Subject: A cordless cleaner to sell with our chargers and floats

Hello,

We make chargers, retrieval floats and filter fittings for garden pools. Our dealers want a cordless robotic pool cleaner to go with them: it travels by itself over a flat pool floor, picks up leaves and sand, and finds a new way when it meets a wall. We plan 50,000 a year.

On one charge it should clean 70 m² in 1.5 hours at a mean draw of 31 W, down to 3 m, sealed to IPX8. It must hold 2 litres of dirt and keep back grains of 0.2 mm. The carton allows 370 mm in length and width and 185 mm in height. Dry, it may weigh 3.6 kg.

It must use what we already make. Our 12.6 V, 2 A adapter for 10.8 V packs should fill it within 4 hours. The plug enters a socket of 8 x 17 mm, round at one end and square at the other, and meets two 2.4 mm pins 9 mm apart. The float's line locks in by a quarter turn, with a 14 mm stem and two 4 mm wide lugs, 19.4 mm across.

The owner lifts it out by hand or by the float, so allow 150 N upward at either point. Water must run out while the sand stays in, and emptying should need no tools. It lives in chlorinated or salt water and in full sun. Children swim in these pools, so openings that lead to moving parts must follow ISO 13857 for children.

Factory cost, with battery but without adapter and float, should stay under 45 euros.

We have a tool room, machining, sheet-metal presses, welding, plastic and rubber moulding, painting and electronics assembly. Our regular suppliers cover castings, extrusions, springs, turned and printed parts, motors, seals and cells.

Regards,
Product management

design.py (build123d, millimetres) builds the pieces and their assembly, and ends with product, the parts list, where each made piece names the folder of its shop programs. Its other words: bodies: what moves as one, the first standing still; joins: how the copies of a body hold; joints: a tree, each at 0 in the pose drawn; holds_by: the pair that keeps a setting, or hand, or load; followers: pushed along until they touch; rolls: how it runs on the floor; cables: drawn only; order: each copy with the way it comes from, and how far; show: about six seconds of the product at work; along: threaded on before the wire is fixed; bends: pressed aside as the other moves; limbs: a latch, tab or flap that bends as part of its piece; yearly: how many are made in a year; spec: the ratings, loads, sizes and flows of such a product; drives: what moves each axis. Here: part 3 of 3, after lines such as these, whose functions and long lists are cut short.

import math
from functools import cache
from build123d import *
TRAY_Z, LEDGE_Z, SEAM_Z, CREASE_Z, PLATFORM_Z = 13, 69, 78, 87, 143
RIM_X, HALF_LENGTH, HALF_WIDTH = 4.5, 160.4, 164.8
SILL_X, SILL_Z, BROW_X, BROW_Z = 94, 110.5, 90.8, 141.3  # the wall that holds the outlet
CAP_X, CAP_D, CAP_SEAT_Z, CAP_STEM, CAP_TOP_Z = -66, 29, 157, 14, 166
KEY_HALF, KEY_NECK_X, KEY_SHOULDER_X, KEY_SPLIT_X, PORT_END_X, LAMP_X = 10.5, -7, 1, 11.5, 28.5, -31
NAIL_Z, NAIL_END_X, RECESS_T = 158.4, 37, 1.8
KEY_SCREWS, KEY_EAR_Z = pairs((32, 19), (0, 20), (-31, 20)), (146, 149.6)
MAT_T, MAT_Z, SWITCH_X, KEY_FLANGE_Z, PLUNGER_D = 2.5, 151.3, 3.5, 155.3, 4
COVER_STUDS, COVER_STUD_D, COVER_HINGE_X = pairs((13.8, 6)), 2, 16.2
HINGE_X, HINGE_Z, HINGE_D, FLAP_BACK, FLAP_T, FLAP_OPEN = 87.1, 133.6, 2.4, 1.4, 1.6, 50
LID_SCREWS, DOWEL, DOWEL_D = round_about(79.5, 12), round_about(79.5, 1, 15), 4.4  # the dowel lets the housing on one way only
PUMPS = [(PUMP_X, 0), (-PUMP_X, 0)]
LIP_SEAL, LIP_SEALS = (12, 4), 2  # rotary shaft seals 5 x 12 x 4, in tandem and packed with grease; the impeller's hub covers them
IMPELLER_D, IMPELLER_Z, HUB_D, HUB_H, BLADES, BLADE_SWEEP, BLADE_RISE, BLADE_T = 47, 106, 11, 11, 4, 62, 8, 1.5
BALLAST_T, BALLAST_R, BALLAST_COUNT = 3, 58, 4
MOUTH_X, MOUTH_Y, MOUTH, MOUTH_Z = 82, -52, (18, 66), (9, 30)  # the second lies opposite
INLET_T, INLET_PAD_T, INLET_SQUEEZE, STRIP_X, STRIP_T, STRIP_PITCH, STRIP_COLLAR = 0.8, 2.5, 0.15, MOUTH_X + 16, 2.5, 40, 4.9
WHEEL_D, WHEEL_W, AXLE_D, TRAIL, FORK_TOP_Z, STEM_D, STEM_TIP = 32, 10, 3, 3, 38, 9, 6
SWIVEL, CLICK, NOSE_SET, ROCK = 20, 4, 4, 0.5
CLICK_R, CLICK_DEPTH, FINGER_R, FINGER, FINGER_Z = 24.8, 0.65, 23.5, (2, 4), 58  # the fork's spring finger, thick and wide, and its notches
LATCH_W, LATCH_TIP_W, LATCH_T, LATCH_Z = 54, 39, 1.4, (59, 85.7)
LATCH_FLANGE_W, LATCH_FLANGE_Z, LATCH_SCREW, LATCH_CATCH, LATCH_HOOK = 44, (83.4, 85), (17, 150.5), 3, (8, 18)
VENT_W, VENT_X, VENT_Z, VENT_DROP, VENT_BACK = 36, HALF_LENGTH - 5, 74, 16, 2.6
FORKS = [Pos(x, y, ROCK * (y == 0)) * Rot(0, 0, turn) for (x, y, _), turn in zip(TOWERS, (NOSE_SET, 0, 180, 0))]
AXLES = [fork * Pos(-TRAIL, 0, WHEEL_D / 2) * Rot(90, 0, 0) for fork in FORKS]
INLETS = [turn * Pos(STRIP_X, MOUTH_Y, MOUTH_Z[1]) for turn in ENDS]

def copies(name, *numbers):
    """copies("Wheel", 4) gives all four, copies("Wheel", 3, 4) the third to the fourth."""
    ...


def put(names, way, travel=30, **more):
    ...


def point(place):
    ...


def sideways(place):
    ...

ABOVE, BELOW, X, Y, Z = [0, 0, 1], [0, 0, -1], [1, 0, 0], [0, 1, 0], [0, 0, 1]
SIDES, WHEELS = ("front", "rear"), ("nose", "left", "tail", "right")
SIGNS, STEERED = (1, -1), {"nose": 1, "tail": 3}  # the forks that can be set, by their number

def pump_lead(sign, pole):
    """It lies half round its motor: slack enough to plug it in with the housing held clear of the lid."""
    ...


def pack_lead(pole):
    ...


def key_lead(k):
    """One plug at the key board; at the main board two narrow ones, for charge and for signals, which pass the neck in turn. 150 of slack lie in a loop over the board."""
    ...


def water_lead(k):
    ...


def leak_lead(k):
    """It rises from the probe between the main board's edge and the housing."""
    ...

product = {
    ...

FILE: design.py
    "joins": [
        ["Light guide-1", "Deck-1", "glue"], ["Port cover-1", "Deck-1", "snap"], ["Filter frame-1", "Filter mesh-1", "overmould"],
        ["Desiccant bag-1", "Battery cradle-1", "glue"], ["Battery pad-1", "Battery pack-1", "glue"], ["Leak probe-1", "Ballast plate-1", "glue"],  # all three stick by adhesive tape
        *[[pin, "Key board-1", "solder"] for pin in copies("Charging pin", 2)],
        *[[seal, "Housing lid-1", "press"] for seal in copies("Shaft seal", 2 * LIP_SEALS)],
        *[[grid, "Tray-1", "weld"] for grid in copies("Drain grid", 2)],
        *[[electrode, "Housing lid-1", "glue"] for electrode in copies("Water electrode", 2)],  # potted in epoxy
        *[[name, "Tray-1", "snap"] for name in copies("Drain flap", 2) + copies("Drain valve", 2) + copies("Brush holder", 2) + copies("Wheel fork", 4)],
        *[[f"Brush holder-{k}", f"Brush bristles-{k}", "overmould"] for k in (1, 2)],
        *[[f"Axle pin-{k}", f"Wheel fork-{k}", "press"] for k in (1, 2, 3, 4)],
    ],
    "joints": [
        *[{"name": f"{side} pump", "type": "hinge", "on": "frame", "moves": f"{side} rotor", "at": [x, y, IMPELLER_Z], "axis": BELOW} for side, (x, y) in zip(SIDES, PUMPS)],
        *[{"name": f"{side} outlet", "type": "hinge", "on": "frame", "moves": f"{side} flap", "at": [s * HINGE_X, 0, HINGE_Z], "axis": [0, -s, 0], "range": [0, FLAP_OPEN], "holds_by": "load"}
          for side, s in zip(SIDES, SIGNS)],
        *[{"name": f"{side} drain", "type": "hinge", "on": "frame", "moves": f"{side} drain", "at": [RIM_X + s * VENT_X, 0, VENT_Z], "axis": [0, -s, 0], "range": [0, 40], "holds_by": "load"}
          for side, s in zip(SIDES, SIGNS)],
        *[{"name": f"{name} swivel", "type": "hinge", "on": "frame", "moves": f"{name} fork", "at": point(FORKS[k - 1] * Pos(0, 0, FORK_TOP_Z)), "axis": Z,
           "range": [-SWIVEL - turn, SWIVEL - turn], "holds_by": [f"Wheel fork-{k}", "Tray-1"]} for (name, k), turn in zip(STEERED.items(), (NOSE_SET, 0))],
        *[{"name": f"{name} wheel", "type": "hinge", "on": f"{name} fork" if name in STEERED else "frame", "moves": f"{name} wheel", "at": point(axle), "axis": sideways(fork)}
          for name, axle, fork in zip(WHEELS, AXLES, FORKS)],
        {"name": "twist", "type": "hinge", "on": "frame", "moves": "cap", "at": [CAP_X, 0, CAP_SEAT_Z], "axis": Z, "range": [0, 90], "holds_by": ["Cap O-ring-1", "Twist cap-1"]},  # at 90 it lifts out
        {"name": "press key", "type": "slide", "on": "frame", "moves": "key", "at": [SWITCH_X, 0, 160], "axis": BELOW, "range": [0, KEY_FLANGE_Z - MAT_Z - MAT_T], "holds_by": "hand"},  # the mat pushes it back
    ],
    "limbs": [  # the rims of the two drain valves bend open too, under the water's weight, and are not listed
        *[{"name": f"{side} inlet", "of": f"Inlet flap-{k}", "box": [[-30, -40, -1], [-5.5, 40, 4]], "at": point(place * Pos(-5.5, 0, INLET_T)), "axis": [0, s, 0], "range": [0, 70]}
          for k, side, place, s in zip((1, 2), SIDES, INLETS, SIGNS)],
        *[{"name": f"{side} latch", "of": f"Latch-{k}", "box": [[-30, LATCH_SCREW[1] + 4, LATCH_Z[0] - 1], [30, HALF_WIDTH + 1, LATCH_Z[1] + 1]],
           "at": [RIM_X, s * (HALF_WIDTH - 4), LATCH_FLANGE_Z[0]], "axis": [s, 0, 0], "range": [0, 11]} for k, side, s in zip((1, 2), ("left", "right"), SIGNS)],
        *[{"name": f"{name} click", "of": f"Wheel fork-{k}", "box": [[-CLICK_R - 1, -3, FORK_TOP_Z + 0.5], [FINGER[0] - FINGER_R + 1, 3, FINGER_Z + 3]],
           "at": point(FORKS[k - 1] * Pos(FINGER[0] / 2 - FINGER_R, 0, FORK_TOP_Z)), "axis": sideways(FORKS[k - 1]), "range": [0, 3]} for name, k in STEERED.items()],
        {"name": "open port", "of": "Port cover-1", "box": [[COVER_HINGE_X, -12, 155], [PORT_END_X + 1, 12, 163]], "at": [COVER_HINGE_X, 0, NAIL_Z + 2], "axis": [0, -1, 0], "range": [0, 100]},
    ],
    "followers": [{"joint": f"{name} click", "between": [f"{name} click", "Tray-1"], "toward": -1} for name, k in STEERED.items()],
    "bends": [["Key mat-1", "Power key-1"]],
    "drives": [{"joint": f"{side} pump", "by": [f"Motor case-{k}", f"Motor rotor-{k}"], "rated": 0.065, "peak": 0.13, "speed": 21600} for k, side in enumerate(SIDES, 1)],
    # No wheel is driven: the jet of one pump, 0.8 to 2.4 N at 65 to 114 l/min, pushes the robot away from its outlet at 0.15 to 0.3 m/s.
    "rolls": {"along": X, "wheels": [[f"{name} wheel", f"Wheel-{k}"] for k, name in enumerate(WHEELS, 1)]},
    # Rails: VBAT, 10.8 V from the pack (12.6 V full), 3 A running and 6 A at peak, fused at 7.5 A; +3V3 from U1, 30 mA; CHG, 12.6 V 2 A from the adapter.
    # Pack (plus, thermistor, minus): J1. Front pump: J2, switched by Q1; rear pump: J3, switched by Q2; both return through the shunt R1, which the controller U2 reads.
    # Key board: the power key and three LEDs on J4, the charging pins on J6. Water electrodes: J5. Leak probe: J7.
    # The charge switch Q3, Q4 keeps the pins dead in water; U2 closes it only on a charger, with the leak probe dry, between 0 and 45 C, until the pack is full or 4 h have passed.
    # There is no stop button: the key, a dry electrode, a wet leak probe, overcurrent or the charger makes U2 open Q1 and Q2.
    "cables": [*[pack_lead(pole) for pole in (-1, 0, 1)], *[pump_lead(s, pole) for s in SIGNS for pole in SIGNS], *[key_lead(k) for k in range(6)], *[water_lead(k) for k in range(2)], *[leak_lead(k) for k in range(2)]],
    "order": [
        {"put": ["Tray-1"]},
        put(copies("Inlet flap", 2), ABOVE, 60), put(copies("Flap strip", 2), ABOVE, 60), put(copies("Strip screw", 4), ABOVE, 60),
        put(copies("Drain mesh", 2), ABOVE, 60), put(copies("Drain grid", 2), ABOVE, 60), put(copies("Drain valve", 2), BELOW), put(copies("Drain flap", 2), ABOVE),
        *[step for k in (1, 2) for step in ({"group": f"brush {k}", "steps": [{"put": [f"Brush bristles-{k}"]}, put(f"Brush holder-{k}", ABOVE, 15)]}, put(f"@brush {k}", BELOW))],
        *[step for k, fork in enumerate(FORKS, 1) for step in (
            {"group": f"castor {k}", "steps": [{"put": [f"Wheel fork-{k}"]}, put(f"Wheel-{k}", BELOW), put(f"Axle pin-{k}", [-c for c in sideways(fork)], 20)]}, put(f"@castor {k}", BELOW, 70))],
        {"group": "filter", "steps": [{"put": ["Filter mesh-1"]}, put("Filter frame-1", BELOW, 10)]},
        put("@filter", ABOVE),
        {"group": "upper unit", "steps": [
            {"put": ["Shell-1"]},
            {"group": "handle", "steps": [{"put": ["Handle collar-1"]}, put("Handle liner-1", BELOW), put(copies("Liner screw", 4), BELOW)]},
            put("@handle", ABOVE, 40), put(copies("Collar screw", 6), BELOW, 80),
            *[step for k, s in enumerate(SIGNS, 1) for step in (
                {"group": f"outlet {k}", "steps": [{"put": [f"Pump duct-{k}"]}, put(f"Outlet flap-{k}", [s, 0, 0], 15)]},
                {"put": [f"@outlet {k}"], "path": [[0, 0, -0.2], [-5 * s, 0, 0], [0, 0, -80]]})],
            put(copies("Duct screw", 4), BELOW, 60),
            {"group": "deck", "steps": [
                {"put": ["Deck-1"]}, put(["Light guide-1", "Power key-1"], BELOW),
                {"group": "key box", "steps": [
                    {"put": ["Key box-1"]},
                    {"group": "key board", "steps": [{"put": ["Key board-1"]}, put(copies("Charging pin", 2), ABOVE, 10)]},
                    put("@key board", ABOVE, 15), put("Key mat-1", ABOVE, 15)]},  # the key lead is plugged in first, and goes ahead through the socket
                put("@key box", BELOW), put(copies("Key box screw", len(KEY_SCREWS)), BELOW), put("Cap O-ring-1", ABOVE, 15),
                put("Twist cap-1", ABOVE, 15, turn={"at": [CAP_X, 0, CAP_SEAT_Z], "axis": Z, "angle": 90}), put("Port cover-1", ABOVE, 15)]},
            put("@deck", ABOVE, 40), put(copies("Deck screw", 4), BELOW, 80),
            put(copies("Latch", 2), BELOW), put(copies("Latch screw", 4), BELOW),
            {"group": "lid", "steps": [
                {"put": ["Housing lid-1"]}, put(copies("Shaft seal", 2) + copies("Water electrode", 2), ABOVE), put(copies("Shaft seal", 3, 4), ABOVE),
                *[put([f"Motor case-{k}", f"Motor rotor-{k}"], BELOW, 40) for k in (1, 2)],
                put(copies("Sealing washer", 4), ABOVE), put(copies("Motor screw", 4), ABOVE), put(copies("Impeller", 2), ABOVE), put(copies("Impeller nut", 2), ABOVE), put("Neck O-ring-1", ABOVE, 10)]},
            put("@lid", BELOW, 80), put(copies("Unit screw", 4), BELOW, 60), put("Housing O-ring-1", BELOW, 40),  # the key lead is drawn through the open neck
            {"group": "housing", "steps": [
                {"put": ["Sealed housing-1"]}, *[put(plate, ABOVE, 90) for plate in copies("Ballast plate", BALLAST_COUNT)], put("Leak probe-1", ABOVE, 90), put("Battery pack-1", ABOVE, 90), put("Battery pad-1", ABOVE, 50),
                put("Battery cradle-1", ABOVE, 90), put(copies("Cradle screw", 4), ABOVE, 90), put("Desiccant bag-1", ABOVE, 40), put("Main board-1", ABOVE), put(copies("Board screw", 4), ABOVE)]},
            put("@housing", BELOW, 80), put(copies("Lid screw", len(LID_SCREWS)), BELOW, 90)]},  # all leads are plugged in at the open housing
        put("@upper unit", ABOVE, 80),
    ],
    "show": [
        {"move": {"nose swivel": -SWIVEL, "tail swivel": SWIVEL}, "seconds": 0.5},
        {"move": {"nose swivel": -NOSE_SET, "tail swivel": 0}, "seconds": 0.5},
        {"move": {"front outlet": FLAP_OPEN, "front pump": 360, "front inlet": 60, "rear inlet": 60}, "seconds": 0.5},
        {"move": {"front pump": 2880, "roll": -300}, "seconds": 1.8, "steady": True},
        {"move": {"front outlet": 0, "rear outlet": FLAP_OPEN, "rear pump": 360}, "seconds": 0.6},
        {"move": {"rear pump": 2880, "roll": 0}, "seconds": 1.8, "steady": True},
        {"move": {"rear outlet": 0, "front inlet": 0, "rear inlet": 0}, "seconds": 0.5},
    ],
    "spec": {"size": [321, 330, 166], "grams": 3250, "volts": 10.8, "watts": 31, "run_hours": 1.5, "ip": 68, "depth_m": 3, "use": "outdoor, wet",
             "flows": [*[{"of": "water", "bar": 0.05, "in": [s * MOUTH_X, s * MOUTH_Y, TRAY_Z], "out": [s * MOUTH_X, 0, LEDGE_Z - 3], "open": {f"{side} inlet": 60}, "shut": {f"{side} inlet": 0}, "bore": 12}
                         for side, s in zip(SIDES, SIGNS)],
                       *[{"of": "water", "bar": 0.05, "in": [s * 100, 40, SEAM_Z], "out": [s * (SILL_X - 1), 0, 116], "open": {f"{side} outlet": FLAP_OPEN}, "bore": 2.5} for side, s in zip(SIDES, SIGNS)]],
             "loads": [{"on": "Handle collar-1", "newtons": 150, "way": ABOVE, "at": [-136, 0, 157]},
                       {"on": "Deck-1", "newtons": 150, "way": ABOVE, "at": [CAP_X, 0, CAP_SEAT_Z]}]},  # lifted by the handle, or by the float's tether
}
